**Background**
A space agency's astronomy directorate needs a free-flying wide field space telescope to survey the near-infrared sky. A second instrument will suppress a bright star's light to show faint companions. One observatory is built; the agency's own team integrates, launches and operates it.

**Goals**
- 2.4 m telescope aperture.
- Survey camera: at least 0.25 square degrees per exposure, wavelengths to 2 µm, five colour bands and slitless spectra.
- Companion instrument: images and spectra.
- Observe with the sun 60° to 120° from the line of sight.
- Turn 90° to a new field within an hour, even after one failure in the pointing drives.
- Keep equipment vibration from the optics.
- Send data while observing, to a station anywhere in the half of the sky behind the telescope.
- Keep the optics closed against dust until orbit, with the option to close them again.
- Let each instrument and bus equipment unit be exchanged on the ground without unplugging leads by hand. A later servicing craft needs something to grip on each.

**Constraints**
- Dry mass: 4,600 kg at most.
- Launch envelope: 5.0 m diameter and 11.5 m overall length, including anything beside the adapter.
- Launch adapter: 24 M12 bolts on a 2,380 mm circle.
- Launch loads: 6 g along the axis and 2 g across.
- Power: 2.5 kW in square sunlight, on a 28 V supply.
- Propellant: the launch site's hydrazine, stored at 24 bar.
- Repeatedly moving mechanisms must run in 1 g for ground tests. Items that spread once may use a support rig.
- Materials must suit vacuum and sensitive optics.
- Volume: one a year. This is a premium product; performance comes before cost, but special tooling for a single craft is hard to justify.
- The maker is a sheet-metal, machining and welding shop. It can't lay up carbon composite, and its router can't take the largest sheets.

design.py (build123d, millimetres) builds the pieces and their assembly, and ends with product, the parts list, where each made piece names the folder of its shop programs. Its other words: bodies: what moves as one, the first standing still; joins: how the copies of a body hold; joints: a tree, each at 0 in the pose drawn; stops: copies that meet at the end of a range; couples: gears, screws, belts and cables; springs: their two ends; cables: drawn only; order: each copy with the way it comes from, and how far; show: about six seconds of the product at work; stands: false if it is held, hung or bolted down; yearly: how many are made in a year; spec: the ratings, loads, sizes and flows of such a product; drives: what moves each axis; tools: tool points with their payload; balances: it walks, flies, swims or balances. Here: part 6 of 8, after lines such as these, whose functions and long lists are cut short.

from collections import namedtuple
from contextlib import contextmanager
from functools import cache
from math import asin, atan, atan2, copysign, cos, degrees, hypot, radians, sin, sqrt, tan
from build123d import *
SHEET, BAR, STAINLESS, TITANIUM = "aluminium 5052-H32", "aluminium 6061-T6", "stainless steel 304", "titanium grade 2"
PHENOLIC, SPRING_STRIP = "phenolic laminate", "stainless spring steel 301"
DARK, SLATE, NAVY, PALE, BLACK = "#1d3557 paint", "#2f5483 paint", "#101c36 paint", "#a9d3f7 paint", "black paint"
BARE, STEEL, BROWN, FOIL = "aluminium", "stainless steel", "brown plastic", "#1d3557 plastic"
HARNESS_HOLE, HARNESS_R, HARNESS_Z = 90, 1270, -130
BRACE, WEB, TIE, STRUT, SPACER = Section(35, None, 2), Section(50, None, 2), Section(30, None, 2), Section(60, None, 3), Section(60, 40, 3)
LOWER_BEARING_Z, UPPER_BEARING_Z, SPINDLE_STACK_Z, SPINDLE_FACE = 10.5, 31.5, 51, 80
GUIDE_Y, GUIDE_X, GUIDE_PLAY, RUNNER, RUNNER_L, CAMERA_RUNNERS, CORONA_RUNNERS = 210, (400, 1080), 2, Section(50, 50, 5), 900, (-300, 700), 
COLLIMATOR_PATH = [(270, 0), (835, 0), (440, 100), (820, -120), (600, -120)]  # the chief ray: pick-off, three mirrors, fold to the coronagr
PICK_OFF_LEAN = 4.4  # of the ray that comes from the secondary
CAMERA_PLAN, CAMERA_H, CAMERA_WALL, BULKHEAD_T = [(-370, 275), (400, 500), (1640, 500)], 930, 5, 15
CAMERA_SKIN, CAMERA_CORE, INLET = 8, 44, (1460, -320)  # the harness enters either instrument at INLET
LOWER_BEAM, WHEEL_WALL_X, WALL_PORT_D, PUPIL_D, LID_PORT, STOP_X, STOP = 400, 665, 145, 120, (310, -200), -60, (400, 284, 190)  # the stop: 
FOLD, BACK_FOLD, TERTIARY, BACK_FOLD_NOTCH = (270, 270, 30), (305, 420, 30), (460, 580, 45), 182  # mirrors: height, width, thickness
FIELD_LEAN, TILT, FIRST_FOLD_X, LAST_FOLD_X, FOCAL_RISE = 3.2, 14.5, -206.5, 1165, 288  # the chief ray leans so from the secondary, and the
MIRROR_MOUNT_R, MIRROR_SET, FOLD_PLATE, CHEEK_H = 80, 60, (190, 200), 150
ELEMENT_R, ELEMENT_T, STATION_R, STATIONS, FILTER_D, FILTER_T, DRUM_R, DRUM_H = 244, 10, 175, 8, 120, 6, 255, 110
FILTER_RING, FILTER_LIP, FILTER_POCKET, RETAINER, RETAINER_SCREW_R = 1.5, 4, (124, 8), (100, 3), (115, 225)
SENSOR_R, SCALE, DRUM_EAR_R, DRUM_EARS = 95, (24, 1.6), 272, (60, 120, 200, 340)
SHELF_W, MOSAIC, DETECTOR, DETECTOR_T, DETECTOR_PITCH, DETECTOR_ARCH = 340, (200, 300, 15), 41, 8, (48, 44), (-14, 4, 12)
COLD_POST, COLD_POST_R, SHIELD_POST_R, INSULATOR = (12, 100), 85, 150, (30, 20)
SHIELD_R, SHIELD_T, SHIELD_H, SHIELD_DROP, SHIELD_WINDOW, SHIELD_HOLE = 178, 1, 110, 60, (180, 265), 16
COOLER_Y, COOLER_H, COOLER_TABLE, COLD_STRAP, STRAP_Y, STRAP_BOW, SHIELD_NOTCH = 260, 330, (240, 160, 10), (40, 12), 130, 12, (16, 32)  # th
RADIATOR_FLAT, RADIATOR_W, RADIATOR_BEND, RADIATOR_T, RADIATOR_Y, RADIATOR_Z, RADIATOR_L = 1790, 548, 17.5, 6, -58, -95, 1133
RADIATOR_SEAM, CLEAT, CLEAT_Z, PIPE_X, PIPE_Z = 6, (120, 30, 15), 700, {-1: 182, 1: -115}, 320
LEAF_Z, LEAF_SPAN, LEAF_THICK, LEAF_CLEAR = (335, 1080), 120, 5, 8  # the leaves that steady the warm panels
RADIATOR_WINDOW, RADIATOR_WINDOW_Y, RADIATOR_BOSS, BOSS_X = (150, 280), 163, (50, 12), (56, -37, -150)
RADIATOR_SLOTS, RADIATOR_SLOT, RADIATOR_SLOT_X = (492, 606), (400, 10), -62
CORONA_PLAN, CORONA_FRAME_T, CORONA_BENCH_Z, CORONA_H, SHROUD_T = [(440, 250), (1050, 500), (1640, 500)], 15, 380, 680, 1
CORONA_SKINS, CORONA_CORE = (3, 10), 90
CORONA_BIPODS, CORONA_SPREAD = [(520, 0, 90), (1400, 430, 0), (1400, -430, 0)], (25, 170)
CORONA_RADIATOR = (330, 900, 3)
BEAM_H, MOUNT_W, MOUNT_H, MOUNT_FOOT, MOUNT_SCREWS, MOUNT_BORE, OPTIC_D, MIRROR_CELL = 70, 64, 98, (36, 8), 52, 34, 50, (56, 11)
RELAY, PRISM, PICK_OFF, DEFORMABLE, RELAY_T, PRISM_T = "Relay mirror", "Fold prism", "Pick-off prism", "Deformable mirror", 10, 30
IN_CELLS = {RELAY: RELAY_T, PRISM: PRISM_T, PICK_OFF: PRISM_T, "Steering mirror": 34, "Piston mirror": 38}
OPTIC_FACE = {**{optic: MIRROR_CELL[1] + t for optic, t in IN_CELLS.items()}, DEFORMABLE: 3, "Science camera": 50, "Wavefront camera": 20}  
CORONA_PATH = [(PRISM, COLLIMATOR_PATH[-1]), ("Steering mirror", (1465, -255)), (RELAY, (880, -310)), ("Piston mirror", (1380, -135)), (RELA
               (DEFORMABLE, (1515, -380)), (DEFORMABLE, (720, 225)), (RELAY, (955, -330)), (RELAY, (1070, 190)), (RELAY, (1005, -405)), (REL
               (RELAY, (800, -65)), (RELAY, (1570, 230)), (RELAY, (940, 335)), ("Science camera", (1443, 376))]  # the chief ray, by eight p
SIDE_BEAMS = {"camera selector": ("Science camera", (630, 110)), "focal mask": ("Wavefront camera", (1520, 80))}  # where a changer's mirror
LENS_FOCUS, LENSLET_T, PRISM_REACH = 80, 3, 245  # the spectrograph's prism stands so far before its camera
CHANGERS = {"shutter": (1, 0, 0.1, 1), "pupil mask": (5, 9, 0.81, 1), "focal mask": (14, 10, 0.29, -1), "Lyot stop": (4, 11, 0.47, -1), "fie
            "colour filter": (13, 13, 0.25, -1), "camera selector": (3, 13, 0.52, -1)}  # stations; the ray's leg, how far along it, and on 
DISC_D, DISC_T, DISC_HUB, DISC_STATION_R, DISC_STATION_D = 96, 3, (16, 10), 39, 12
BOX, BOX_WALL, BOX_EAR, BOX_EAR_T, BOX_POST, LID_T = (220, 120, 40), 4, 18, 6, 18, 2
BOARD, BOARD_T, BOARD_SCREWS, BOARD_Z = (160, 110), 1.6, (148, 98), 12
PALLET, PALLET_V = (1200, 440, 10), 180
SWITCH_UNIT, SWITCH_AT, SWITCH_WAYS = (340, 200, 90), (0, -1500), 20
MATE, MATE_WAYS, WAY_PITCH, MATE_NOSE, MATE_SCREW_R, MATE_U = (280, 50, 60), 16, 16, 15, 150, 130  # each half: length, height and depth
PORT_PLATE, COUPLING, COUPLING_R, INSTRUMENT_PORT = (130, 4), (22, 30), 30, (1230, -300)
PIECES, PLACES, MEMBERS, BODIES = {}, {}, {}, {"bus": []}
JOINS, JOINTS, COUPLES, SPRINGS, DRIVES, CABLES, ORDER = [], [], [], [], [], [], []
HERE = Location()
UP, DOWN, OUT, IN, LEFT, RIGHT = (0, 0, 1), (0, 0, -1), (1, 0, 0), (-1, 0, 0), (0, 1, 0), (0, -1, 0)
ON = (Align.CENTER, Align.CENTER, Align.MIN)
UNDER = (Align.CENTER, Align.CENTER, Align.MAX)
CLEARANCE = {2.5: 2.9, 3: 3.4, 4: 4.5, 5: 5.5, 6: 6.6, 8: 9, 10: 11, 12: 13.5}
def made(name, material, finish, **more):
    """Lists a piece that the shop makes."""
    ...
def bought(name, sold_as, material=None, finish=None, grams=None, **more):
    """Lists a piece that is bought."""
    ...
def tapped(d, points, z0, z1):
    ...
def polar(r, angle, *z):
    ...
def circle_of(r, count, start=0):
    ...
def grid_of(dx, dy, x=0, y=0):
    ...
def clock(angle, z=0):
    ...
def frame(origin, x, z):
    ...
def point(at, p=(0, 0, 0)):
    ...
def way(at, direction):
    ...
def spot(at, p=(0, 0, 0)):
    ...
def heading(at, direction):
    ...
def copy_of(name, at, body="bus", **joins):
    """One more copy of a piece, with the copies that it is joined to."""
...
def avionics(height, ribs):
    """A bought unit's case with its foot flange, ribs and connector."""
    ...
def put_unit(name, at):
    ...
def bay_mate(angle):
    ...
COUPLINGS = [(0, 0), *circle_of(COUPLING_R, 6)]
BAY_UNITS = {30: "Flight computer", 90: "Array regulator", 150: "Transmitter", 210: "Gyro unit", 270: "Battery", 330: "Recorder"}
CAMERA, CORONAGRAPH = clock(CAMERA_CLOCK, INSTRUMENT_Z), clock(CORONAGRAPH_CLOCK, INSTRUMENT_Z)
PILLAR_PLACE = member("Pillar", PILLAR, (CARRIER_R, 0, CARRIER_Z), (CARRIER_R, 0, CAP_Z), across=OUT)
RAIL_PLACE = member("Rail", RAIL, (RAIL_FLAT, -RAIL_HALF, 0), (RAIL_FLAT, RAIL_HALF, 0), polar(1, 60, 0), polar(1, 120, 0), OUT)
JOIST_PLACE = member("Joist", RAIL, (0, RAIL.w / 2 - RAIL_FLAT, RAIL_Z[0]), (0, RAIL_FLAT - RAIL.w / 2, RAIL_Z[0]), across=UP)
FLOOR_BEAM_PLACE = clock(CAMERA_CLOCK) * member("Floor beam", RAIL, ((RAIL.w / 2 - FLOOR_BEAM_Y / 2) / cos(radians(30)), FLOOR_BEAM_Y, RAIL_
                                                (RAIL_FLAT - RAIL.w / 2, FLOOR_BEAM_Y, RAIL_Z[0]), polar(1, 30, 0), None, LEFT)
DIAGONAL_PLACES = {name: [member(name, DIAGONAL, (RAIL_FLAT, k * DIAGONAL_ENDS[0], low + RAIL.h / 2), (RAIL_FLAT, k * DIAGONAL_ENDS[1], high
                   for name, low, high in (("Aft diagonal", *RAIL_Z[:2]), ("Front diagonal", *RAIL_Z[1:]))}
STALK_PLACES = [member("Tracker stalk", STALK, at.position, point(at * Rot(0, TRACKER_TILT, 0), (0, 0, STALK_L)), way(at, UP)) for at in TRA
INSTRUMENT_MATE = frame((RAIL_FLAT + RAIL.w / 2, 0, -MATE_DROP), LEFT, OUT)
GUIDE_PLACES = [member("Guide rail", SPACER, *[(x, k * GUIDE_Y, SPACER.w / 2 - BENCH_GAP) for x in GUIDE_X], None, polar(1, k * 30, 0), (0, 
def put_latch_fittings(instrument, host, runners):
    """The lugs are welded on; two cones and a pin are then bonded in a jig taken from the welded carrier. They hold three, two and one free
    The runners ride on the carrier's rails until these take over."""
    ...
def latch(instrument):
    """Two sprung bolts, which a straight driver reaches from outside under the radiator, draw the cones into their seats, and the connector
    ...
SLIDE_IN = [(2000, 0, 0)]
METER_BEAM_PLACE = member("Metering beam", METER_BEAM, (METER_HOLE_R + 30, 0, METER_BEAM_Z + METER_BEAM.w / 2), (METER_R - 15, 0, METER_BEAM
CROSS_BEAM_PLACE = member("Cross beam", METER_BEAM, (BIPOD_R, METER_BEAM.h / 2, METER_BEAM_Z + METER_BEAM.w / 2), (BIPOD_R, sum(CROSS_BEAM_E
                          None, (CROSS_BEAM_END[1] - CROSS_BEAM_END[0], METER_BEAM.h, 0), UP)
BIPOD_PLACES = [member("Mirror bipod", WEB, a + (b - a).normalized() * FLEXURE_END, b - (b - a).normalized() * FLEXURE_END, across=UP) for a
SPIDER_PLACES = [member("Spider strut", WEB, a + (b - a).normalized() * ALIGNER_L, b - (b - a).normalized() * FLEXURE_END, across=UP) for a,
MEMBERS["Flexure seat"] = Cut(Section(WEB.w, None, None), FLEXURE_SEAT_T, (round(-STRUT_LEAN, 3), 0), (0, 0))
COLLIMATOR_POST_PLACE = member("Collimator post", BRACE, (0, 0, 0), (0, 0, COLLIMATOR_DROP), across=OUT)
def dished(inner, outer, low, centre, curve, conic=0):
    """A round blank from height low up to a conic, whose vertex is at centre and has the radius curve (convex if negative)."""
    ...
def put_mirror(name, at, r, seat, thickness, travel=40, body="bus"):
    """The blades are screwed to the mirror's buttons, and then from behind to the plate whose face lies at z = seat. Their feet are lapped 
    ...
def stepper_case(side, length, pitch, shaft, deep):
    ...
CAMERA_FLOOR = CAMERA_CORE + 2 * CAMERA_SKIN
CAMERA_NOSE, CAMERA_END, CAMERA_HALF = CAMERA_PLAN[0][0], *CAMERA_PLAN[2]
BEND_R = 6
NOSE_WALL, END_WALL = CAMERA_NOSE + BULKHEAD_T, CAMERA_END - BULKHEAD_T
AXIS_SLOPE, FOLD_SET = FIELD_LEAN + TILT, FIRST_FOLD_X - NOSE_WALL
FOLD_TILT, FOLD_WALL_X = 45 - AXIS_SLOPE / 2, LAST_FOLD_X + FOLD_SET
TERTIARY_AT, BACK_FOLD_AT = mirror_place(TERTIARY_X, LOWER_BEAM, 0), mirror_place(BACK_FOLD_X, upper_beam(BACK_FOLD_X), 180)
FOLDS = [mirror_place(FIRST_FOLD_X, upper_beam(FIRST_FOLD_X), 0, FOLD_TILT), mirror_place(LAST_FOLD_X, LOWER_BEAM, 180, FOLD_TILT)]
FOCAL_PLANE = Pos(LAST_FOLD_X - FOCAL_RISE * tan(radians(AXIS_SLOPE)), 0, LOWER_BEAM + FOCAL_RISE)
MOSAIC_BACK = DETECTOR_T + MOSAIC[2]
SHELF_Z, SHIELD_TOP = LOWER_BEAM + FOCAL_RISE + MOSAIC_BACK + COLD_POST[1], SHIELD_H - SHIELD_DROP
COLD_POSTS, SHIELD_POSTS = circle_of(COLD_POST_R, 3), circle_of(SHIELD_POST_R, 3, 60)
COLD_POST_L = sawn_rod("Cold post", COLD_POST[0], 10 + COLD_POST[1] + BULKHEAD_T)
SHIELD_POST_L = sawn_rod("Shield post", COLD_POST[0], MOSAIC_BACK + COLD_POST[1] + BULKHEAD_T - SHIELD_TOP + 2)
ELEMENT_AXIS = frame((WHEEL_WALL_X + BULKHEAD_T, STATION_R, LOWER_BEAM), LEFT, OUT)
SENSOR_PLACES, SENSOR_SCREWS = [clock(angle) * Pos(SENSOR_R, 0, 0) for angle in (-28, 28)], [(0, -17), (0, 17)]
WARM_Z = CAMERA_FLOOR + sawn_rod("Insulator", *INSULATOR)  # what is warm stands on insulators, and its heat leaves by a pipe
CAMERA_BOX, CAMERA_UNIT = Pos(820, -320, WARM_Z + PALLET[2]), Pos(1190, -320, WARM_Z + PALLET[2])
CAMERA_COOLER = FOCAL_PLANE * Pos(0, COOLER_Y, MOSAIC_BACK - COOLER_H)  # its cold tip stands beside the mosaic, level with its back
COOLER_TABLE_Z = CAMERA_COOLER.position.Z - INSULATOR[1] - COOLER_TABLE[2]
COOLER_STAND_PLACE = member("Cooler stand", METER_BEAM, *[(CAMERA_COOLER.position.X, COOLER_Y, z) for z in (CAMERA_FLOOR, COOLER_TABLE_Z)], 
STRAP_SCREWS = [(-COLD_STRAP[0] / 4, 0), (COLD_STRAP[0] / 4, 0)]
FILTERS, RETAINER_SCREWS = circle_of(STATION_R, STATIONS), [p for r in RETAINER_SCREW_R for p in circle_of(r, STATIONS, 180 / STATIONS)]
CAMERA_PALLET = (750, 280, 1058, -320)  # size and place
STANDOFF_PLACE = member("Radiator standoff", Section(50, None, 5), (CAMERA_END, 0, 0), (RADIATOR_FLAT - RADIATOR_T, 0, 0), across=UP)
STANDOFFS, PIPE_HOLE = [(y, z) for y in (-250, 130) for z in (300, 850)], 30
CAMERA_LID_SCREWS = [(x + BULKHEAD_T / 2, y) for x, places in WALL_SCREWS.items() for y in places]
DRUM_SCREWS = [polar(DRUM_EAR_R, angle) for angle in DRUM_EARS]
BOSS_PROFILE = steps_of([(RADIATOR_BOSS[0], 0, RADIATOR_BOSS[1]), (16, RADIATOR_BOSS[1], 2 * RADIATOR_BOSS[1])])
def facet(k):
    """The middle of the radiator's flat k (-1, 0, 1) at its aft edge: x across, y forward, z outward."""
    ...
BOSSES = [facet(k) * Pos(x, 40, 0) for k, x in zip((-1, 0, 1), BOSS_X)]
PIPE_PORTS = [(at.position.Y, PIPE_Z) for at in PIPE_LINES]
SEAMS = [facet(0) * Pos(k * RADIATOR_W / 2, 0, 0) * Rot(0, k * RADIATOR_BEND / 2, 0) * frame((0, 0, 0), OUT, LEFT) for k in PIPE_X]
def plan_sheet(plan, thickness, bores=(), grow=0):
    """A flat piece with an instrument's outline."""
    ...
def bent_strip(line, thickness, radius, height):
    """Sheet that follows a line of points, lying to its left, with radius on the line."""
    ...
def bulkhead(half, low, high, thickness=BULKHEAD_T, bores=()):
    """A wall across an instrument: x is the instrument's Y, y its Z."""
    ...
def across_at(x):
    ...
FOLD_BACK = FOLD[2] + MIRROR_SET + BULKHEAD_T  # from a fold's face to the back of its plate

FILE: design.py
@bought("Filter ring", "U-section edge ring for a glass of 120 x 6, of low-outgassing phenyl silicone for 160 K", "silicone", "grey rubber", 9)
def make_filter_ring():
    """The glass touches no metal. The pocket leaves the ring 0.5 a side, and shrinks by 0.1; the retainer squeezes its lips by 0.3."""
    r, lip, top = FILTER_D / 2, (FILTER_POCKET[1] - FILTER_T) / 2, FILTER_POCKET[1] + 0.3
    return turned([(r - FILTER_LIP, 0), (r + FILTER_RING, 0), (r + FILTER_RING, top), (r - FILTER_LIP, top), (r - FILTER_LIP, lip + FILTER_T), (r, lip + FILTER_T), (r, lip), (r - FILTER_LIP, lip)])


@made("Filter retainer", BAR, BLACK)
def make_filter_retainer():
    with BuildPart() as part:
        add(arc(RETAINER[0], ELEMENT_R, RETAINER[1], 360))
        holes(FILTER_D - 10, FILTERS)
        holes(CLEARANCE[4], RETAINER_SCREWS)
    return part.part


@bought("Wheel scale", "absolute inductive scale ring 166 x 214", "glass epoxy laminate", "green plastic", 45)
def make_wheel_scale():
    return arc(SENSOR_R - SCALE[0] / 2, SENSOR_R + SCALE[0] / 2, SCALE[1], 360)


@bought("Position sensor", "absolute inductive readhead with flange, 19 bit a turn, 3.3 V, for a gap of 0.5", "stainless steel", "green plastic", 90)
def make_position_sensor():
    with BuildPart() as part:
        with BuildSketch():
            SlotOverall(46, 20, rotation=90)
        extrude(amount=4)
        Cylinder(10, SPINDLE_FACE - SCALE[1] - 0.5, align=ON)
        holes(CLEARANCE[4], SENSOR_SCREWS)
    return part.part


@made("Wheel drum", SHEET, BLACK)
def make_wheel_drum():
    return arc(DRUM_R - CAMERA_WALL, DRUM_R, DRUM_H - CAMERA_WALL, 360)


@made("Drum foot", SHEET, BLACK)
def make_drum_foot():
    with BuildPart() as part:
        with BuildSketch() as outline:
            Circle(DRUM_R + 7)
            with Locations(*DRUM_SCREWS):
                Circle(16)
            fillet(outline.vertices().filter_by(lambda v: abs(v.Y) > 1 and hypot(v.X, v.Y) < DRUM_R + 8), 6)
            Circle(DRUM_R - CAMERA_WALL, mode=Mode.SUBTRACT)
        extrude(amount=CAMERA_WALL)
        holes(CLEARANCE[5], DRUM_SCREWS)
    return part.part


@made("Drum cover", SHEET, BLACK)
def make_drum_cover():
    with BuildPart() as part:
        Cylinder(DRUM_R, CAMERA_WALL, align=ON)
        holes(PUPIL_D, [(-STATION_R, 0)])
    return part.part


@made("Detector shelf", BAR, "gold")
def make_detector_shelf():
    with BuildPart() as part:
        with Locations((-SHELF_W / 2, 0, 0)):
            Box(END_WALL - FOCAL_PLANE.position.X + SHELF_W / 2, SHELF_W, BULKHEAD_T, align=(Align.MIN, Align.CENTER, Align.MIN))
        holes(COLD_POST[0] + 0.1, COLD_POSTS + SHIELD_POSTS)
    return part.part


@made("Cold post", PHENOLIC, BROWN)
def make_cold_post():
    return tube(MEMBERS["Cold post"])  # the three pass 1 mW a kelvin, and bend as the mosaic and the shelf shrink apart


@made("Shield post", PHENOLIC, BROWN)
def make_shield_post():
    return tube(MEMBERS["Shield post"])


@made("Insulator", PHENOLIC, BROWN)
def make_insulator():
    return tube(MEMBERS["Insulator"])


@made("Shield lid", SHEET, "gold")
def make_shield_lid():
    with BuildPart() as part:
        Cylinder(SHIELD_R, SHIELD_T, align=ON)
        holes(SHIELD_HOLE, COLD_POSTS)
        holes(COLD_POST[0] + 0.2, SHIELD_POSTS)
    return part.part


@made("Shield drum", SHEET, "gold")
def make_shield_drum():
    with BuildPart() as part:
        add(arc(SHIELD_R - SHIELD_T, SHIELD_R, SHIELD_H, 360))
        with Locations(frame((0, -SHIELD_R, SHIELD_DROP + MOSAIC_BACK - MOSAIC[2] / 2), OUT, LEFT)):
            Cylinder(SHIELD_HOLE / 2, 8 * SHIELD_T, mode=Mode.SUBTRACT)  # for the detectors' lead
        with Locations(clock(90 - SHIELD_NOTCH[0] / 2, SHIELD_H - SHIELD_NOTCH[1])):
            add(arc(SHIELD_R / 2, 2 * SHIELD_R, SHIELD_H, SHIELD_NOTCH[0]), mode=Mode.SUBTRACT)  # for the cold strap
    return part.part


@made("Shield mask", SHEET, BLACK)
def make_shield_mask():
    with BuildPart() as part:
        with BuildSketch():
            Circle(SHIELD_R)
            with Locations((SHIELD_DROP * tan(radians(AXIS_SLOPE)), 0)):
                RectangleRounded(*SHIELD_WINDOW, 10, mode=Mode.SUBTRACT)
        extrude(amount=SHIELD_T)
    return part.part


@bought("Mosaic plate", "silicon carbide mosaic plate 200 x 300 with three sockets and two inserts", "silicon carbide", "grey paint", 2800,
        threads=tapped(4, on_deck(Pos(0, STRAP_Y, 0), STRAP_SCREWS), MOSAIC[2], MOSAIC[2] - 10))
def make_mosaic_plate():
    with BuildPart() as part:
        Box(*MOSAIC, align=ON)
        chamfer(part.edges().filter_by(Axis.Z), 20)
        holes(COLD_POST[0] + 0.1, COLD_POSTS, MOSAIC[2], 10)
        holes(4, on_deck(Pos(0, STRAP_Y, 0), STRAP_SCREWS), MOSAIC[2], 10)
    return part.part


@bought("Detector", "infrared detector H4RG-10, 4096 x 4096 at 10 um", "mercury cadmium telluride", "#8f6fe0 glass", 90)
def make_detector():
    """Its layer of mercury cadmium telluride, under 10 um thick, sets the cut-off in the infrared. Equipment that is sent into space lies outside RoHS (2011/65/EU, article 2(4)(b))."""
    with BuildPart() as part:
        Box(DETECTOR + 4, DETECTOR + 1, DETECTOR_T - 1, align=ON)
        Box(DETECTOR, DETECTOR, DETECTOR_T, align=ON)
    return part.part


@bought("Cryocooler", "two-stage pulse tube cryocooler on an isolated mount, 28 V 120 W, lifting 6 W at 100 K (5.5 W at 95 K) and 6 W at 170 K", "titanium", "stainless steel", 16000,
        threads=tapped(4, STRAP_SCREWS, COOLER_H, COOLER_H - 10))
def make_cryocooler():
    with BuildPart() as part:
        Box(*COOLER_TABLE[:2], 15, align=ON)
        with Locations((0, 0, 80)):
            Cylinder(70, 260, rotation=(0, 90, 0))
        Cylinder(20, COOLER_H, align=ON)
        holes(4, STRAP_SCREWS, COOLER_H, 10)
    return part.part


@bought("Cold strap", "thermal strap of stacked oxygen-free copper foils 40 x 12, 170 long, with pressed end blocks and indium gaskets", "copper", "copper", 760)
def make_cold_strap():
    """Its 95 of free foil pass 2.2 W a kelvin, and 1.5 with the two joints: the mosaic's 4 W cost 2.7 K. The bow lets its ends move apart."""
    (width, t), length = COLD_STRAP, COOLER_Y - STRAP_Y
    line = [(-width / 2, 0), (length - 75, 0), (length - 55, STRAP_BOW), (length - 45, STRAP_BOW), (length - 25, 0), (length + width / 2, 0)]
    with BuildPart() as part:
        with BuildSketch(Plane.YZ):
            Polygon(*line, *[(y, z + t) for y, z in line[::-1]], align=None)
        extrude(amount=width / 2, both=True)
        holes(CLEARANCE[4], [(x, y) for x, _ in STRAP_SCREWS for y in (0, length)])
    return part.part


@made("Cooler stand", BAR, BLACK)
def make_cooler_stand():
    return tube(MEMBERS["Cooler stand"])


@made("Cooler table", BAR, BLACK)
def make_cooler_table():
    with BuildPart() as part:
        with BuildSketch():
            RectangleRounded(*COOLER_TABLE[:2], 6)
        extrude(amount=COOLER_TABLE[2])
        holes(30, [(0, 0)])  # vents the stand
    return part.part


@bought("Readout unit", "detector readout and data processing unit with gigabit output, 28 V 220 W", "aluminium", "gold", 26000)
def make_readout_unit():
    return avionics(UNIT_H["Readout unit"], 18)


@made("Camera pallet", BAR, BARE)
def make_camera_pallet():
    with BuildPart() as part:
        with Locations(CAMERA_PALLET[2:]):
            Box(*CAMERA_PALLET[:2], PALLET[2], align=ON)
        holes(5, on_deck(CAMERA_BOX, BOX_SCREWS))
        holes(6, on_deck(CAMERA_UNIT, UNIT_SCREWS))
    return part.part


@made("Radiator standoff", BAR, BARE)
def make_radiator_standoff():
    return tube(MEMBERS["Radiator standoff"])


def radiator_panel():
    with BuildPart() as part:
        Box(RADIATOR_W - RADIATOR_SEAM, RADIATOR_L, RADIATOR_T, align=(Align.CENTER, Align.MIN, Align.MAX))
    return part.part


@made("Camera radiator", SHEET, PALE)
def make_camera_radiator():
    """The middle panel cools the case, to 220 K."""
    with BuildPart() as part:
        add(radiator_panel())
        with Locations((RADIATOR_WINDOW_Y, 0, 0)):
            Box(RADIATOR_WINDOW[0], 2 * RADIATOR_WINDOW[1], 4 * RADIATOR_T, mode=Mode.SUBTRACT)
    return part.part


@made("Readout radiator", SHEET, PALE)
def make_readout_radiator():
    with BuildPart() as part:
        add(radiator_panel())
        with BuildSketch(), Locations(*[(RADIATOR_SLOT_X, z) for z in RADIATOR_SLOTS]):
            SlotOverall(*RADIATOR_SLOT)
        extrude(amount=-RADIATOR_T, mode=Mode.SUBTRACT)
    return part.part


@made("Cooler radiator", SHEET, PALE)
def make_cooler_radiator():
    return radiator_panel()


@made("Radiator cleat", PHENOLIC, BROWN)
def make_radiator_cleat():
    """Bridges a seam from behind, and keeps the warm panel's heat from the cold one. It alone locates the panel along the seam."""
    width, depth, thickness = CLEAT
    ridge, drop = RADIATOR_T / cos(radians(RADIATOR_BEND / 2)), width / 2 * tan(radians(RADIATOR_BEND / 2))
    return outlined([(0, ridge), (width / 2, ridge + drop), (width / 2, ridge + depth), (-width / 2, ridge + depth), (-width / 2, ridge + drop)], thickness)


SEAM_SIDES = [Pos(0, RADIATOR_T / cos(radians(RADIATOR_BEND / 2)), 0) * clock(k * RADIATOR_BEND / 2) for k in (-1, 1)]  # y = 0 is a panel's back


@made("Radiator leaf", PHENOLIC, BROWN)
def make_radiator_leaf():
    """Steadies a warm panel's end. It stands on edge between two feet, and gives along the seam: 0.6 at 20 N."""
    reach, (left, right) = LEAF_SPAN / 2 + RUNNER.w, SEAM_SIDES
    edge = lambda y: [point(left, (-reach, y, 0)), point(left, (-y * tan(radians(RADIATOR_BEND / 2)), y, 0)), point(right, (reach, y, 0))]
    return outlined(edge(LEAF_CLEAR) + edge(RUNNER.h - 2)[::-1], LEAF_THICK)


@made("Leaf foot", BAR, BARE)
def make_leaf_foot():
    return angle_bar(RUNNER, RUNNER.w)


@made("Radiator boss", BAR, SLATE)
def make_radiator_boss():
    return turned(BOSS_PROFILE)


@bought("Camera grapple", "servicing grapple fixture with tool socket", "titanium", SLATE, 4000)
def make_camera_grapple():
    with BuildPart() as part:
        Box(130, 150, 100, align=ON)
        add(turned([(0, 100), (50, 100), (50, 112), (16, 124), (16, 150), (24, 150), (24, 162), (0, 162)]))
    return part.part


def put_camera_mirror(name, size, at):
    put_mirror(name, at, MIRROR_MOUNT_R, -size[2] - MIRROR_SET, BULKHEAD_T)


def put_fold(at, wall):
    level = at * Pos(0, 0, -FOLD_BACK) * Rot(0, -FOLD_TILT, 0)
    with aside(f"Fold {len(PLACES.get('Fold mirror', [])) + 1}", level, UP, 40):
        plate = put("Fold plate", at * Pos(0, 0, -FOLD_BACK))
        step([copy_of("Fold cheek", level * frame((0, y - BULKHEAD_T / 2, 0), UP, LEFT), glue=[plate, wall]) for y in (-MIRROR_MOUNT_R - 5, MIRROR_MOUNT_R + 5)], at, DOWN)
        put_camera_mirror("Fold mirror", FOLD, at)


def build_focal_plane(at, walls):
    """The mosaic hangs at 100 K on three posts, inside a shield at 170 K. Posts, lead and the shield's window bring it 4 W."""
    top, down = SHELF_Z + BULKHEAD_T - LOWER_BEAM - FOCAL_RISE, at * Rot(0, 180, 0)
    with aside("Focal plane", at, UP, 400):
        shelf = put("Detector shelf", at * Pos(0, 0, top - BULKHEAD_T), glue=walls)
        cold, warm = [[put(name, at * Pos(x, y, top - length), DOWN, 30, glue=shelf) for x, y in points] for name, length, points in (("Cold post", COLD_POST_L, COLD_POSTS), ("Shield post", SHIELD_POST_L, SHIELD_POSTS))]
        lid = put("Shield lid", at * Pos(0, 0, SHIELD_TOP), DOWN, glue=warm)
        with aside("Mosaic", at, DOWN):
            mosaic = put("Mosaic plate", at * Pos(0, 0, DETECTOR_T), DOWN, glue=cold)
            put("Cold strap", at * Pos(0, STRAP_Y, MOSAIC_BACK))
            screws(4, 20, at * Pos(0, STRAP_Y, MOSAIC_BACK), STRAP_SCREWS, COLD_STRAP[1])
        step([copy_of("Detector", down * Pos(row * DETECTOR_PITCH[0] + DETECTOR_ARCH[::-1][int(abs(column - 2.5))], (column - 2.5) * DETECTOR_PITCH[1], -DETECTOR_T), glue=mosaic)
              for column in range(6) for row in (-1, 0, 1)], down)
        put("Shield mask", at * Pos(0, 0, -SHIELD_DROP - SHIELD_T), DOWN, glue=put("Shield drum", at * Pos(0, 0, -SHIELD_DROP), DOWN, glue=lid))
    screws(4, 20, at * Pos(0, COOLER_Y, MOSAIC_BACK), STRAP_SCREWS, COLD_STRAP[1])


def put_insulators(at, points, floor, z=CAMERA_FLOOR):
    copies = [copy_of("Insulator", at * Pos(x, y, z), glue=floor) for x, y in points]
    step(copies, at)
    return copies

def build_camera():
    at = CAMERA
    with aside("Camera", at, path=SLIDE_IN):
        under = put("Camera bench skin", at)
        put_latch_fittings(at, under, CAMERA_RUNNERS)
        core = put("Camera bench core", at * Pos(0, 0, CAMERA_SKIN), glue=under)
        floor = put("Camera bench skin", at * Pos(0, 0, CAMERA_FLOOR - CAMERA_SKIN), glue=core)
        put("Camera pallet", at * Pos(0, 0, WARM_Z), glue=put_insulators(at, [(x, y) for x in (720, 1060, 1340) for y in (-420, -220)], floor))
        build_box("Camera box", at * CAMERA_BOX)
        put_unit("Readout unit", at * CAMERA_UNIT)
        nose, middle, end = [put(name, at * across_at(x), LEFT, glue=floor) for name, x in (("Nose wall", CAMERA_NOSE), ("Wheel wall", WHEEL_WALL_X), ("End wall", END_WALL))]
        put_camera_mirror("Tertiary mirror", TERTIARY, at * TERTIARY_AT)
        put_camera_mirror("Back fold mirror", BACK_FOLD, at * BACK_FOLD_AT)
        hub = at * ELEMENT_AXIS
        motor = build_spindle("element wheel", hub)
        for place in SENSOR_PLACES:
            put("Position sensor", hub * place)
            screws(4, 10, hub * place, SENSOR_SCREWS, 4)
        with aside("Element wheel disc", hub):
            disc = put("Element wheel", hub * Pos(0, 0, SPINDLE_FACE), body="element wheel")
            put("Wheel scale", hub * Pos(0, 0, SPINDLE_FACE - SCALE[1]), DOWN, body="element wheel", glue=disc)
            for k, (x, y) in enumerate(FILTERS, 1):
                pocket = hub * Pos(x, y, SPINDLE_FACE + ELEMENT_T - FILTER_POCKET[1])
                with aside(f"Filter {k}", pocket, UP, 20):
                    put("Filter", pocket * Pos(0, 0, (FILTER_POCKET[1] - FILTER_T) / 2), body="element wheel")
                    wrap("Filter ring", pocket, body="element wheel")
            put("Filter retainer", hub * Pos(0, 0, SPINDLE_FACE + ELEMENT_T), UP, 20, "element wheel")
            screws(4, 10, hub, RETAINER_SCREWS, SPINDLE_FACE + ELEMENT_T + RETAINER[1], "element wheel")
        screws(5, 16, hub, SHAFT_SCREWS, SPINDLE_FACE + ELEMENT_T, "element wheel")
        with aside("Drum", hub):
            put("Drum cover", hub * Pos(0, 0, DRUM_H), glue=put("Wheel drum", hub * Pos(0, 0, CAMERA_WALL), glue=put("Drum foot", hub)))
        screws(5, 14, hub, DRUM_SCREWS, CAMERA_WALL, path=[(0, 0, DRUM_H + 40), (0, CAMERA_H, 0)])
        DRIVES.append({"joint": "element wheel", "by": motor, "rated": MOTOR_TORQUE, "peak": MOTOR_PEAK, "speed": 30})  # balanced, and held on its scale to 0.01 degrees
        with aside("Cooler pedestal", at):
            stand = put("Cooler stand", at * COOLER_STAND_PLACE, glue=floor)
            table = put("Cooler table", at * COOLER_STAND_PLACE * Pos(0, 0, MEMBERS["Cooler stand"].length), weld=stand)
        put("Cryocooler", at * CAMERA_COOLER, glue=put_insulators(at, on_deck(CAMERA_COOLER, grid_of(200, 120)), table, COOLER_TABLE_Z + COOLER_TABLE[2]))
        last = put("Fold wall", at * across_at(FOLD_WALL_X), LEFT, glue=floor)
        for place, wall in zip(FOLDS, (nose, last)):
            put_fold(at * place, wall)
        build_focal_plane(at * FOCAL_PLANE, [last, end])
        for place in (at, at * Pos(0, 0, CAMERA_H) * Rot(180, 0, 0)):
            put("Camera side", place, LEFT, glue=[core, middle, end])
        with aside("Camera cover", at):
            lid = put("Camera lid", at * Pos(0, 0, CAMERA_H))
            put("Aperture plate", at * across_at(STOP_X), RIGHT, glue=lid)
        screws(5, 14, at, CAMERA_LID_SCREWS, CAMERA_H + CAMERA_WALL)
        put("Camera blanket", at, UP, CAMERA_H + 50, glue=lid)
        step([copy_of("Pipe grommet", at * across_at(CAMERA_END) * Pos(*port, 0)) for port in PIPE_PORTS], at, OUT, 30)
        put("Camera grapple", at * frame((CAMERA_END, RADIATOR_Y + RADIATOR_WINDOW_Y, CAMERA_FLOOR + 25), LEFT, OUT), glue=end)
        posts = [put("Radiator standoff", at * Pos(0, y, z) * STANDOFF_PLACE, glue=end) for y, z in STANDOFFS]
        with aside("Radiator", at, OUT):
            panels = [put(name, at * facet(k)) for k, name in ((-1, "Readout radiator"), (0, "Camera radiator"), (1, "Cooler radiator"))]
            JOINS.extend([post, panels[1], "glue"] for post in posts)
            for k, seam in enumerate(SEAMS):
                put("Radiator cleat", at * seam * Pos(0, 0, CLEAT_Z), LEFT, glue=panels[k:k + 2])
                for z in LEAF_Z:
                    level = at * seam * Pos(0, 0, z)
                    feet = [copy_of("Leaf foot", level * side * frame((x + RUNNER.w / 2, 0, 0), LEFT, IN), glue=panel)
                            for side, x, panel in zip(SEAM_SIDES, (-(LEAF_SPAN + RUNNER.w) / 2, (LEAF_SPAN + RUNNER.w) / 2), panels[k:k + 2])]
                    step(feet, level, LEFT)
                    put("Radiator leaf", level, LEFT, glue=feet)
            for place, panel in zip(BOSSES, panels):
                put("Radiator boss", at * place, glue=panel)
    latch(at)


# ---------------------------------------------------------------- coronagraph
CORONA_TOP = CORONA_BENCH_Z + CORONA_CORE + sum(CORONA_SKINS)
CORONA_RADIATOR_Y, STRAP_HOLE, STRAP_SET = (-340, 0, 340), 30, 60
STRAP_PORTS = [(y + STRAP_SET, CORONA_TOP + STRAP_SET) for y in CORONA_RADIATOR_Y]
MOUNT_HOLES = [(MOUNT_FOOT[1] - MOUNT_FOOT[0], k * MOUNT_SCREWS / 2) for k in (-1, 1)]
UNIT_HOLES = [(-30, k * 62) for k in (-1, 1)]
ON_BEAM = frame((0, 0, BEAM_H), LEFT, OUT)
UPRIGHT_T, CHANGER_T = 12, 5
CORONA_BOXES = [Pos(x, k * 150, CORONA_FRAME_T) * clock(90 - 90 * k) for x, k in ((1450, -1), (1130, -1), (1130, 1), (1450, 1))]
CORONA_BIPOD_PLACES = [member("Bench bipod", BRACE, (k * CORONA_SPREAD[1], 0, CORONA_FRAME_T), (k * CORONA_SPREAD[0], 0, CORONA_BENCH_Z), UP, UP) for k in (-1, 1)]
CORONA_HARNESS_AT = (760, -270)
STEPPER = "vacuum-rated three-phase stepper motor 35 x 44 with absolute encoder of 17 bit, D shaft 5, 0.18 N m, 28 V 1 A"
STEERING, PISTON = "piezo tip and tilt servo actuator with flexures, amplifier and mirror", "piezo linear servo actuator with flexures, amplifier and mirror"
STEPPER_SCREWS, DISC_AT, STEERING_RANGE, PISTON_RANGE = grid_of(26, 26), 5, round(30 / 3600, 4), 0.5
DISC = steps_of([(DISC_HUB[0], 0, DISC_HUB[1]), (DISC_D, DISC_HUB[1], DISC_HUB[1] + DISC_T)], [(5, 0, DISC_HUB[1] + DISC_T)])


def stand(place):
    x, y, turn = place
    return Pos(x, y, 0) * clock(turn)


def facing(at, *others):
    """A place at a corner of the ray whose x halves the angle to the corners before and after it."""
    return frame(Vector(at), sum(((Vector(p) - Vector(at)).normalized() for p in others), Vector()), UP)


def along_ray(path):
    """Each optic with the place of its mount."""
    corners = [p for _, p in path]
    return [(optic, facing(p, *corners[max(k - 1, 0):k], *corners[k + 1:k + 2]) * Pos(-OPTIC_FACE[optic], 0, 0)) for k, (optic, p) in enumerate(path)]


def crossing(name):
    """Where the ray passes a changer's station."""
    _, leg, share, _ = CHANGERS[name]
    start, end = [Vector(p) for _, p in CORONA_PATH[leg:leg + 2]]
    return start + (end - start) * share


def changer_place(name):
    _, leg, _, side = CHANGERS[name]
    others = [CORONA_PATH[leg][1], *SIDE_BEAMS.get(name, ())[1:]]
    return facing(crossing(name), *others) * Pos(-DISC_AT - DISC_HUB[1] - DISC_T, side * DISC_STATION_R, 0)


COLLIMATOR_OPTICS = along_ray(list(zip((PICK_OFF, RELAY, RELAY, RELAY, PRISM), COLLIMATOR_PATH)))
SIDE_CAMERAS = [(unit, facing(p, crossing(name)) * Pos(-OPTIC_FACE[unit], 0, 0)) for name, (unit, p) in SIDE_BEAMS.items()]
SELECTOR = crossing("camera selector")
LENSLET_REACH = (SELECTOR - Vector(SIDE_BEAMS["camera selector"][1])).length - (SELECTOR - Vector(CORONA_PATH[-1][1])).length  # the lenslets lie as far behind the selector as the imager does: in the focus
SPECTROGRAPH = (("Lenslet array", LENSLET_REACH - LENSLET_T), ("Spectrograph lens", LENSLET_REACH - LENS_FOCUS), ("Dispersing prism", PRISM_REACH), ("Spectrograph lens", LENS_FOCUS))  # and how far before its camera each stands
CORONA_OPTICS = [*along_ray(CORONA_PATH), *SIDE_CAMERAS, *[(optic, SIDE_CAMERAS[0][1] * Pos(OPTIC_FACE["Science camera"] + reach, 0, 0)) for optic, reach in SPECTROGRAPH]]
BENCH_UNITS = [(optic, at) for optic, at in CORONA_OPTICS if optic in (DEFORMABLE, *dict(SIDE_CAMERAS))]
STEERING_AT, PISTON_AT = [dict(CORONA_OPTICS)[optic] for optic in ("Steering mirror", "Piston mirror")]
SHROUD_SCREWS = [(x, CORONA_FRAME_T / 2) for x in (1150, 1550)]


def optic_bracket(thickness):
    """An upright with its face on x = 0, and a foot behind it."""
    with BuildPart() as part:
        with BuildSketch(Plane.YZ) as upright:
            Rectangle(MOUNT_W, MOUNT_H, align=(Align.CENTER, Align.MIN))
            fillet(upright.vertices().group_by(Axis.Y)[-1], 16)
        extrude(amount=-thickness)
        Box(MOUNT_FOOT[0], MOUNT_W, MOUNT_FOOT[1], align=(Align.MAX, Align.CENTER, Align.MIN))
        holes(CLEARANCE[4], MOUNT_HOLES)
    return part.part


@made("Optic mount", BAR, BLACK)
def make_optic_mount():
    with BuildPart() as part:
        add(optic_bracket(UPRIGHT_T))
        with Locations(ON_BEAM):
            Hole(MOUNT_BORE / 2)
    return part.part


@made("Changer bracket", BAR, BARE)
def make_changer_bracket():
    with BuildPart() as part:
        add(optic_bracket(CHANGER_T))
        with Locations(ON_BEAM):
            Hole(11.25)
            with Locations(*STEPPER_SCREWS):
                Hole(CLEARANCE[3] / 2)
    return part.part


@bought("Mirror cell", "flexure tip and tilt cell for 50 mm optics, 2 degrees each way, with locking adjusters at the back", "stainless steel", "black paint", 130)
def make_mirror_cell():
    """Its spigot sits in the mount, and the optic in its seat. Each is set on the bench, one after the other along the ray, and locked."""
    (d, t), spigot = MIRROR_CELL, MOUNT_BORE - 0.2
    with BuildPart() as part:
        add(turned(steps_of([(spigot, -UPRIGHT_T, 0), (d, 0, 4), (d - 10, 4, 6), (d, 6, t + 2)], [(0, -UPRIGHT_T, t), (OPTIC_D + 0.1, t, t + 2)])))
        with Locations((0, 0, -UPRIGHT_T)), PolarLocations(10, 3):
            Cylinder(3, 6, align=UNDER)
    return part.part


def in_bore(length, bulge=0):
    """A glass that the ray passes, in a barrel that sits in its mount's bore."""
    with BuildPart() as part:
        add(turned(steps_of([(MOUNT_BORE - 0.2, -UPRIGHT_T, 0), (MOUNT_BORE + 6, 0, length)])))
        if bulge:
            add(dished(0, MOUNT_BORE / 2 - 2, length, length + bulge, -(MOUNT_BORE / 2) ** 2 / bulge / 2))
    return part.part


@bought("Lenslet array", "fused silica lenslet array with pinhole mask, in a barrel 34 mm", "glass", "clear", 30)
def make_lenslet_array():
    return in_bore(LENSLET_T)


@bought("Spectrograph lens", f"apochromatic lens, focus {LENS_FOCUS}, in a barrel 34 mm", "glass", "clear", 45)
def make_spectrograph_lens():
    return in_bore(3, 3)


@bought("Dispersing prism", "direct-vision compound prism, 600 to 970 nm, in a barrel 34 mm", "glass", "clear", 90)
def make_dispersing_prism():
    return in_bore(8)


@bought("Relay mirror", "silvered glass mirror 50 mm, figured to order", "glass", "chrome", 50)
def make_relay_mirror():
    return dished(0, OPTIC_D / 2, 0, RELAY_T, 800)  # each has a figure of its own


def rod_mirror(angle):
    with BuildPart() as part:
        Cylinder(OPTIC_D / 2, 2 * PRISM_T, align=ON)
        split(bisect_by=Plane((0, 0, PRISM_T), z_dir=(0, sin(radians(angle)), cos(radians(angle)))), keep=Keep.BOTTOM)
    return part.part


@bought("Fold prism", "silvered glass rod mirror 50 mm, cut at 45 degrees", "glass", "chrome", 130)
def make_fold_prism():
    return rod_mirror(45)


@bought("Pick-off prism", "silvered glass rod mirror 50 mm, cut at 47.2 degrees", "glass", "chrome", 130)
def make_pick_off_prism():
    return rod_mirror(45 + PICK_OFF_LEAN / 2)  # the leaning ray leaves it level


@bought("Changer motor", STEPPER, "laminated steel", BLACK, 196, threads=tapped(3, STEPPER_SCREWS, 0, -4))
def make_changer_motor():
    return stepper_case(35, 44, 26, 5, 4)


@bought("Changer shaft", STEPPER, "stainless steel 303", "ground steel", 4)
def make_changer_shaft():
    with BuildPart() as part:
        add(turned(steps_of([(5, -5.8, 22)])))
        with Locations((0, 2, 7)):
            Box(5, 5, 15, align=(Align.CENTER, Align.MIN, Align.MIN), mode=Mode.SUBTRACT)
    return part.part


def changer_disc(stations):
    with BuildPart() as part:
        add(turned(DISC))
        holes(DISC_STATION_D, circle_of(DISC_STATION_R, stations))
        with Locations(frame((0, 0, DISC_HUB[1] / 2), OUT, LEFT)):
            Cylinder(1.5, DISC_HUB[0], align=ON, mode=Mode.SUBTRACT)
    return part.part


@made("Disc of 1", BAR, BLACK)
def make_disc_of_1():
    return changer_disc(1)


@made("Disc of 3", BAR, BLACK)
def make_disc_of_3():
    return changer_disc(3)


@made("Disc of 4", BAR, BLACK)
def make_disc_of_4():
    return changer_disc(4)


@made("Disc of 5", BAR, BLACK)
def make_disc_of_5():
    return changer_disc(5)


@made("Disc of 13", BAR, BLACK)
def make_disc_of_13():
    return changer_disc(13)


@made("Disc of 14", BAR, BLACK)
def make_disc_of_14():
    return changer_disc(14)


@bought("Set screw", "ISO4026 M3x6")
def make_set_screw():
    return set_screw(3, 6)


@bought("Mask ring", "fused silica ring with patterned masks or filters", "glass", "clear", 8)
def make_mask_ring():
    return arc(DISC_STATION_R - 8, DISC_STATION_R + 8, 1, 360)


@bought("Steering base", STEERING, "titanium", "#2f6fb0 paint", 250)
def make_steering_base():
    return turned(steps_of([(OPTIC_D, 0, 30)], [(0, 0, 20), (40.2, 20, 30)]))


@bought("Steering gimbal", STEERING, "titanium", "titanium", 20)
def make_steering_gimbal():
    return turned(steps_of([(40, 20.1, 30)], [(0, 20.1, 23), (30.2, 23, 30)]))


@bought("Steering mirror", STEERING, "glass", "chrome", 15)
def make_steering_mirror():
    return turned(steps_of([(30, 23.1, 34)]))


@bought("Piston base", PISTON, "titanium", "#2f6fb0 paint", 250)
def make_piston_base():
    return turned(steps_of([(OPTIC_D, 0, 30)], [(0, 0, 10), (30.1, 10, 20), (24.1, 20, 30)]))


@bought("Piston mirror", PISTON, "glass", "chrome", 25)
def make_piston_mirror():
    return turned(steps_of([(30, 10 + PISTON_RANGE, 20 - PISTON_RANGE), (24, 20 - PISTON_RANGE, 32), (40, 32, 38)]))


def bench_unit(length, r=50):
    """A bought unit's foot and drum, looking along x."""
    with BuildPart() as part:
        with Locations((-30, 0, 0)):
            Box(50, 140, 8, align=ON)
            Box(50, r + 20, BEAM_H, align=ON)
        with Locations(ON_BEAM):
            Cylinder(r, length, align=UNDER)
        holes(CLEARANCE[4], UNIT_HOLES)
    return part.part


@bought("Deformable mirror", "deformable mirror, 48 x 48 piezoelectric posts, with its driver", "aluminium", "gold", 4500)
def make_deformable_mirror():
    with BuildPart() as part:
        add(bench_unit(90))
        with Locations(ON_BEAM):
            Box(48, 48, 3, align=ON)
    return part.part


@bought("Science camera", "electron-multiplying CCD camera 1024 x 1024 with its electronics and data output", "aluminium", "stainless steel", 5000)
def make_science_camera():
    with BuildPart() as part:
        add(bench_unit(110))
        with Locations(ON_BEAM):
            Cylinder(15, 50, align=ON)
    return part.part


@bought("Wavefront camera", "low-order wavefront sensor: Zernike phase plate, lens and fast CCD, 28 V 10 W", "aluminium", "stainless steel", 1500)
def make_wavefront_camera():
    with BuildPart() as part:
        add(bench_unit(60, 30))
        with Locations(ON_BEAM):
            Cylinder(12, OPTIC_FACE["Wavefront camera"], align=ON)
    return part.part


@made("Coronagraph frame", BAR, BARE)
def make_coronagraph_frame():
    with BuildPart() as part:
        add(plan_sheet(CORONA_PLAN, CORONA_FRAME_T, [(5, [p for at in CORONA_BOXES for p in on_deck(at, BOX_SCREWS)]), (300, [(790, 0)]), (130, [(INLET[0], k * INLET[1]) for k in (1, -1)])]))
        holes(16, [p for place in CORONA_BIPODS for p in on_deck(stand(place), [(-CORONA_SPREAD[1], 0), (CORONA_SPREAD[1], 0)])])  # vent the bipods' tubes
        with Locations(*[frame((x, k * CAMERA_HALF, z), OUT, (0, k, 0)) for x, z in SHROUD_SCREWS for k in (1, -1)]):
            Cylinder(2, 12, align=UNDER, mode=Mode.SUBTRACT)
    return part.part


@made("Bench bipod", BAR, BARE)
def make_bench_bipod():
    return tube(MEMBERS["Bench bipod"])


@made("Coronagraph under skin", SHEET, BLACK)
def make_coronagraph_under_skin():
    return plan_sheet(CORONA_PLAN, CORONA_SKINS[0], [(50, [CORONA_HARNESS_AT])])


@honeycomb("Coronagraph core", 94)
def make_coronagraph_core():
    return plan_sheet(CORONA_PLAN, CORONA_CORE, [(50, [CORONA_HARNESS_AT])])


@made("Coronagraph top skin", BAR, BLACK)
def make_coronagraph_top_skin():
    mounts = [*[at for optic, at in CORONA_OPTICS if optic not in dict(BENCH_UNITS)], *map(changer_place, CHANGERS)]
    points = [p for at in mounts for p in on_deck(at, MOUNT_HOLES)] + [p for _, at in BENCH_UNITS for p in on_deck(at, UNIT_HOLES)]
    return plan_sheet(CORONA_PLAN, CORONA_SKINS[1], [(50, [CORONA_HARNESS_AT]), (4, points)])


@made("Shroud side", SHEET, DARK)
def make_shroud_side():
    with BuildPart() as part:
        add(bent_strip(CORONA_PLAN, SHROUD_T, BEND_R, CORONA_H))
        with Locations(*[frame((x, CAMERA_HALF, height), OUT, LEFT) for x, z in SHROUD_SCREWS for height in (z, CORONA_H - z)]):
            Cylinder(CLEARANCE[4] / 2, 4 * SHROUD_T, mode=Mode.SUBTRACT)  # the upper pair vents it
    return part.part


@made("Shroud nose", SHEET, DARK)
def make_shroud_nose():
    return bulkhead(CORONA_PLAN[0][1], 0, CORONA_H, SHROUD_T)

@made("Shroud end", SHEET, DARK)
def make_shroud_end():
    return bulkhead(CAMERA_HALF, 0, CORONA_H, CORONA_RADIATOR[2], [(STRAP_HOLE, STRAP_PORTS)])


@bought("Strap grommet", "silicone grommet for a 30 hole in a 3 wall, bore 24", "silicone", "black rubber", 4)
def make_strap_grommet():
    return grommet(STRAP_HOLE, CORONA_RADIATOR[2], 24)


@made("Shroud lid", SHEET, DARK)
def make_shroud_lid():
    return plan_sheet([(CORONA_PLAN[0][0] - SHROUD_T, CORONA_PLAN[0][1]), *CORONA_PLAN[1:]], SHROUD_T, [(80, COLLIMATOR_PATH[-1:])], SHROUD_T)


@made("Coronagraph radiator", SHEET, PALE)
def make_coronagraph_radiator():
    return bulkhead(CORONA_RADIATOR[0] / 2, RADIATOR_Z, RADIATOR_Z + CORONA_RADIATOR[1], CORONA_RADIATOR[2])


def put_optic(optic, at, screw_length=16, turn=0, stage=()):
    """An optic on its mount; a mirror has a cell between. stage: the pieces of a piezo stage, each with its body. Gives the seat and the copies."""
    seat = at * ON_BEAM * Pos(0, 0, MIRROR_CELL[1] * (optic in IN_CELLS)) * clock(turn)
    with aside(f"{optic} {len(PLACES.get(optic, [])) + 1}", at, UP, 120):
        host = put("Optic mount", at)
        if optic in IN_CELLS:
            host = put("Mirror cell", at * ON_BEAM, UP, 30, glue=host)
        copies = [copy_of(name, seat, body) for name, body in stage or [(optic, "bus")]]
        JOINS.append([copies[0], host, "glue"])
        step(copies, seat, UP, 30)
    screws(4, screw_length, at, MOUNT_HOLES, MOUNT_FOOT[1])
    return seat, copies


def build_changer(name, at):
    """A station stands in the ray. The motor is microstepped on its encoder, to 2 um at the mask."""
    stations, *_, side = CHANGERS[name]
    flange = at * ON_BEAM * Pos(0, 0, -CHANGER_T)
    shaft = flange * clock(90 + 90 * side)
    with aside(name.capitalize(), at, UP, 140):
        put("Changer bracket", at)
        motor = [copy_of("Changer motor", flange), copy_of("Changer shaft", shaft, name)]
        step(motor, flange, DOWN, 40)
        screws(3, 8, flange, STEPPER_SCREWS, CHANGER_T)
        hub = shaft * Pos(0, 0, CHANGER_T + DISC_AT - 1)
        disc = put(f"Disc of {stations}", hub, UP, 30, name)
        put("Set screw", hub * frame((0, DISC_HUB[0] / 2, DISC_HUB[1] / 2), OUT, LEFT), UP, 15, name)
        if stations > 1:
            put("Mask ring", hub * Pos(0, 0, DISC_HUB[1] + DISC_T), UP, 20, name, glue=disc)
    screws(4, 16, at, MOUNT_HOLES, MOUNT_FOOT[1])
    joint(name, "bus", flange)
    DRIVES.append({"joint": name, "by": motor, "rated": 0.14, "peak": 0.18, "speed": 30})


def build_coronagraph():
    at, bench = CORONAGRAPH, CORONAGRAPH * Pos(0, 0, CORONA_TOP)
    with aside("Coronagraph", at, path=SLIDE_IN):
        base = put("Coronagraph frame", at)
        put_latch_fittings(at, base, CORONA_RUNNERS)
        for k, place in enumerate(CORONA_BOXES):
            build_box(f"Coronagraph card {k + 1}", at * place)
        legs = [put("Bench bipod", at * stand(place) * leg, glue=base) for place in CORONA_BIPODS for leg in CORONA_BIPOD_PLACES]
        under = put("Coronagraph under skin", at * Pos(0, 0, CORONA_BENCH_Z), glue=legs)
        core = put("Coronagraph core", at * Pos(0, 0, CORONA_BENCH_Z + CORONA_SKINS[0]), glue=under)
        put("Coronagraph top skin", bench * Pos(0, 0, -CORONA_SKINS[1]), glue=core)
        for optic, place in CORONA_OPTICS:
            if optic in (RELAY, PRISM, *dict(SPECTROGRAPH)):
                put_optic(optic, bench * place)
        for unit, place in BENCH_UNITS:
            put(unit, bench * place)
            screws(4, 16, bench * place, UNIT_HOLES, 8)
        face, stage = put_optic("Steering mirror", bench * STEERING_AT, stage=[("Steering base", "bus"), ("Steering gimbal", "steering tip"), ("Steering mirror", "steering tilt")])
        for name, on, axis, by in (("steering tip", "bus", OUT, stage[:2]), ("steering tilt", "steering tip", LEFT, stage[1:])):
            joint(name, on, face * frame((0, 0, 26), UP, axis), range=[-STEERING_RANGE, STEERING_RANGE])
            DRIVES.append({"joint": name, "by": by, "rated": 0.5, "peak": 1, "speed": 10})
        face, stage = put_optic("Piston mirror", bench * PISTON_AT, stage=[("Piston base", "bus"), ("Piston mirror", "focus mirror")])
        joint("focus mirror", "bus", face, "slide", range=[-PISTON_RANGE, PISTON_RANGE])
        DRIVES.append({"joint": "focus mirror", "by": stage, "rated": 20, "peak": 30, "speed": 1})
        for name in CHANGERS:
            build_changer(name, bench * changer_place(name))
        end = put("Shroud end", at * across_at(CAMERA_END), glue=[base, core])
        with aside("Shroud", at, UP, CORONA_H + 50):
            lid = put("Shroud lid", at * Pos(0, 0, CORONA_H))
            for place, source in ((at, DOWN), (at * Pos(0, 0, CORONA_H) * Rot(180, 0, 0), UP)):
                put("Shroud side", place, source, glue=lid)
            put("Shroud nose", at * across_at(CORONA_PLAN[0][0] - SHROUD_T), DOWN, glue=lid)
        for k in (1, -1):
            screws(4, 10, at * frame((0, k * CAMERA_HALF, 0), OUT, (0, k, 0)), [(x, -k * z) for x, z in SHROUD_SCREWS], SHROUD_T)
        wall = at * across_at(CAMERA_END + CORONA_RADIATOR[2])
        step([copy_of("Strap grommet", wall * Pos(*port, 0)) for port in STRAP_PORTS], wall, UP, 20)
        for y in CORONA_RADIATOR_Y:
            posts = [put("Radiator standoff", at * Pos(CORONA_RADIATOR[2], y, z) * STANDOFF_PLACE, glue=end) for z in (100, CORONA_TOP + STRAP_SET)]
            put("Coronagraph radiator", at * Pos(0, y, 0) * across_at(RADIATOR_FLAT - RADIATOR_T + CORONA_RADIATOR[2]), glue=posts)
    latch(at)
    return [{"joint": "focus mirror", "at": k * PISTON_RANGE, "between": stage} for k in (-1, 1)]


# ---------------------------------------------------------------- harness
FEED, LEAD, WIRE, PIPE = (9, "white rubber"), (6, "black rubber"), (3, "black rubber"), (6, "titanium")
THIN_LEAD, STRING, COAX, HEAT_PIPE = (4, "black rubber"), (2, NAVY), (4, "copper"), (12, "aluminium")
MAINS, DATA, FINE, TRACE = (12, "white rubber"), (4, "blue rubber"), (1.5, "black rubber"), (2, "#c98a1e plastic")
THERMOSTAT, THERMOSTAT_ENDS = (6, "aluminium"), (240, 265)  # a sealed bimetal capsule, bonded along a propellant line that far from the tank's axis
FEED_IN, FEED_ON, UNIT_OUT, CHANNEL_A, CHANNEL_B, SENSORS = range(6)  # a drive box's ports
FROM_BATTERY, FROM_REGULATOR = 4, 5  # a power box's; its feeds leave by the other four
RING_STEP, RING_LANE, BEND_FACTOR = 20, 13, 5
WAVEGUIDE_RUN, BRAID, PLUG, TAKEN = (11, "gold"), (16, "copper"), None, {}


def cable(kind, *corners, body="bus"):
    """Straight runs between corners, bent round each. A body's name among the corners holds those that follow; at PLUG one lead ends on a connector, and the next begins."""
    for k, corner in enumerate(corners):
        if corner is PLUG:
            cable(kind, *corners[:k], body=body)
            return cable(kind, *corners[k + 1:], body=body)
    d, finish = kind
    route = []
    for corner in corners:
        if isinstance(corner, str):
            body = corner
        else:
            route.append((body, Vector(corner)))
    legs = [b - a for (_, a), (_, b) in zip(route, route[1:])]
    wanted = [0, *[BEND_FACTOR * d * max(0.1, tan(radians(a.get_angle(b)) / 2)) for a, b in zip(legs, legs[1:])], 0]
    room = [min(1, 0.9 * leg.length / (a + b or 1)) for leg, a, b in zip(legs, wanted, wanted[1:])]
    setbacks = [w * min(a, b) for w, a, b in zip(wanted, [1] + room, room + [1])]
    through = []
    for k, leg in enumerate(legs):
        along = leg.normalized()
        through += [[route[n][0], spot(HERE, route[n][1] + along * sign * setbacks[n]), heading(HERE, along)] for n, sign in ((k, 1), (k + 1, -1))]
    CABLES.append({"d": d, "finish": finish, "through": through})


def run(at, *points):
    return [point(at, p) for p in points]


def from_port(box, port, out=70):
    """From a board's plug out through its window."""
    return run(box * BOX_PORTS[port], (0, 0, (BOARD[1] - BOX[1]) / 2), (0, 0, out))


def from_unit(at, name, lane=(0, 0), out=110):
    return run(at * Pos(-218, lane[0], UNIT_H[name] / 2 + lane[1]), (0, 0, 0), (-out, 0, 0))


def bay_box(angle):
    return pallet_of(angle) * Pos(*PALLET_BOX, 0)


def from_box(box, port):
    """Out of a box on a pallet, and clear of it."""
    start = from_port(box, port, 90)
    return [*start, start[-1] + way(box, UP) * 140]


def next_way(connector):
    TAKEN[connector] = TAKEN.get(connector, -1) + 1
    return TAKEN[connector]


def across_mate(name, at, reach):
    """Through a blind-mate connector's next free way, from the plug's side to the socket's."""
    x = (next_way(name) - (MATE_WAYS - 1) / 2) * WAY_PITCH
    side = lambda z: run(at, (x, -MATE[1] / 2, z), (x, -MATE[1] / 2 - reach, z))
    return [*side(MATE[2] / 2)[::-1], PLUG, *side(1.5 * MATE[2])]


def off_module(angle):
    """Through a module's connector, and inward under its angle."""
    points = across_mate(angle, bay_mate(angle), 60)
    return [*points, points[-1] + way(bay_mate(angle), UP) * 240]


def from_bay(angle, port, box=None):
    """From a port of a module's box to the bus; what leaves the box aft comes back over its lid."""
    box = box or bay_box(angle)
    start = from_port(box, port, 60 if port < 3 else 80)
    over = [start[1] + way(box, UP) * 100, start[1] + way(box, UP) * 100 + way(box, LEFT) * 230]
    return [*start, *over * (port > 2), *off_module(angle)]


def from_bay_unit(angle, lane=(0, 0)):
    start = from_unit(unit_of(angle), BAY_UNITS[angle], lane, 80)
    return [*start, start[1] + way(unit_of(angle), LEFT) * 110, *off_module(angle)]


def from_switch():
    """From the switch unit's next socket, up and in toward the cylinder."""
    x = (next_way("switch") - (SWITCH_WAYS - 1) / 2) * WAY_PITCH
    return run(Pos(*SWITCH_AT, AFT_DECK_TOP + SWITCH_UNIT[2] + 10), (x, 0, 0), (x, 0, 100), (x, 140, 200))


def round_bus(start, end, lane, z=HARNESS_Z):
    """Round the central cylinder through the walls' holes, in a lane of its own."""
    turn = RING_STEP if end > start else -RING_STEP
    return [Vector(polar(HARNESS_R + RING_LANE * lane[0], angle, z + RING_LANE * lane[1])) for angle in range(start, end + turn, turn)]


def out_of(name, rise=100):
    """From inside the bus through a deck plate's next coupling, and straight on to that height."""
    x, y = COUPLINGS[next_way(name)]
    at = DECK_PORTS[name] * Pos(x, y, 0)
    return [*run(at, (0, 0, HARNESS_Z), (0, 0, -COUPLING[1])), PLUG, *run(at, (0, 0, COUPLING[1]), (0, 0, rise))]


def into_instrument(name, at, offset):
    """From the bus through the deck, slack to the carrier's connector, and on under the instrument to its inlet."""
    points, (x, y) = across_mate(name + " mate", at * INSTRUMENT_MATE, 45), INLET
    return [*out_of(name, 85), *points, points[-1] + way(at, OUT) * 130, point(at, (x + offset[0], y + offset[1], -150))]
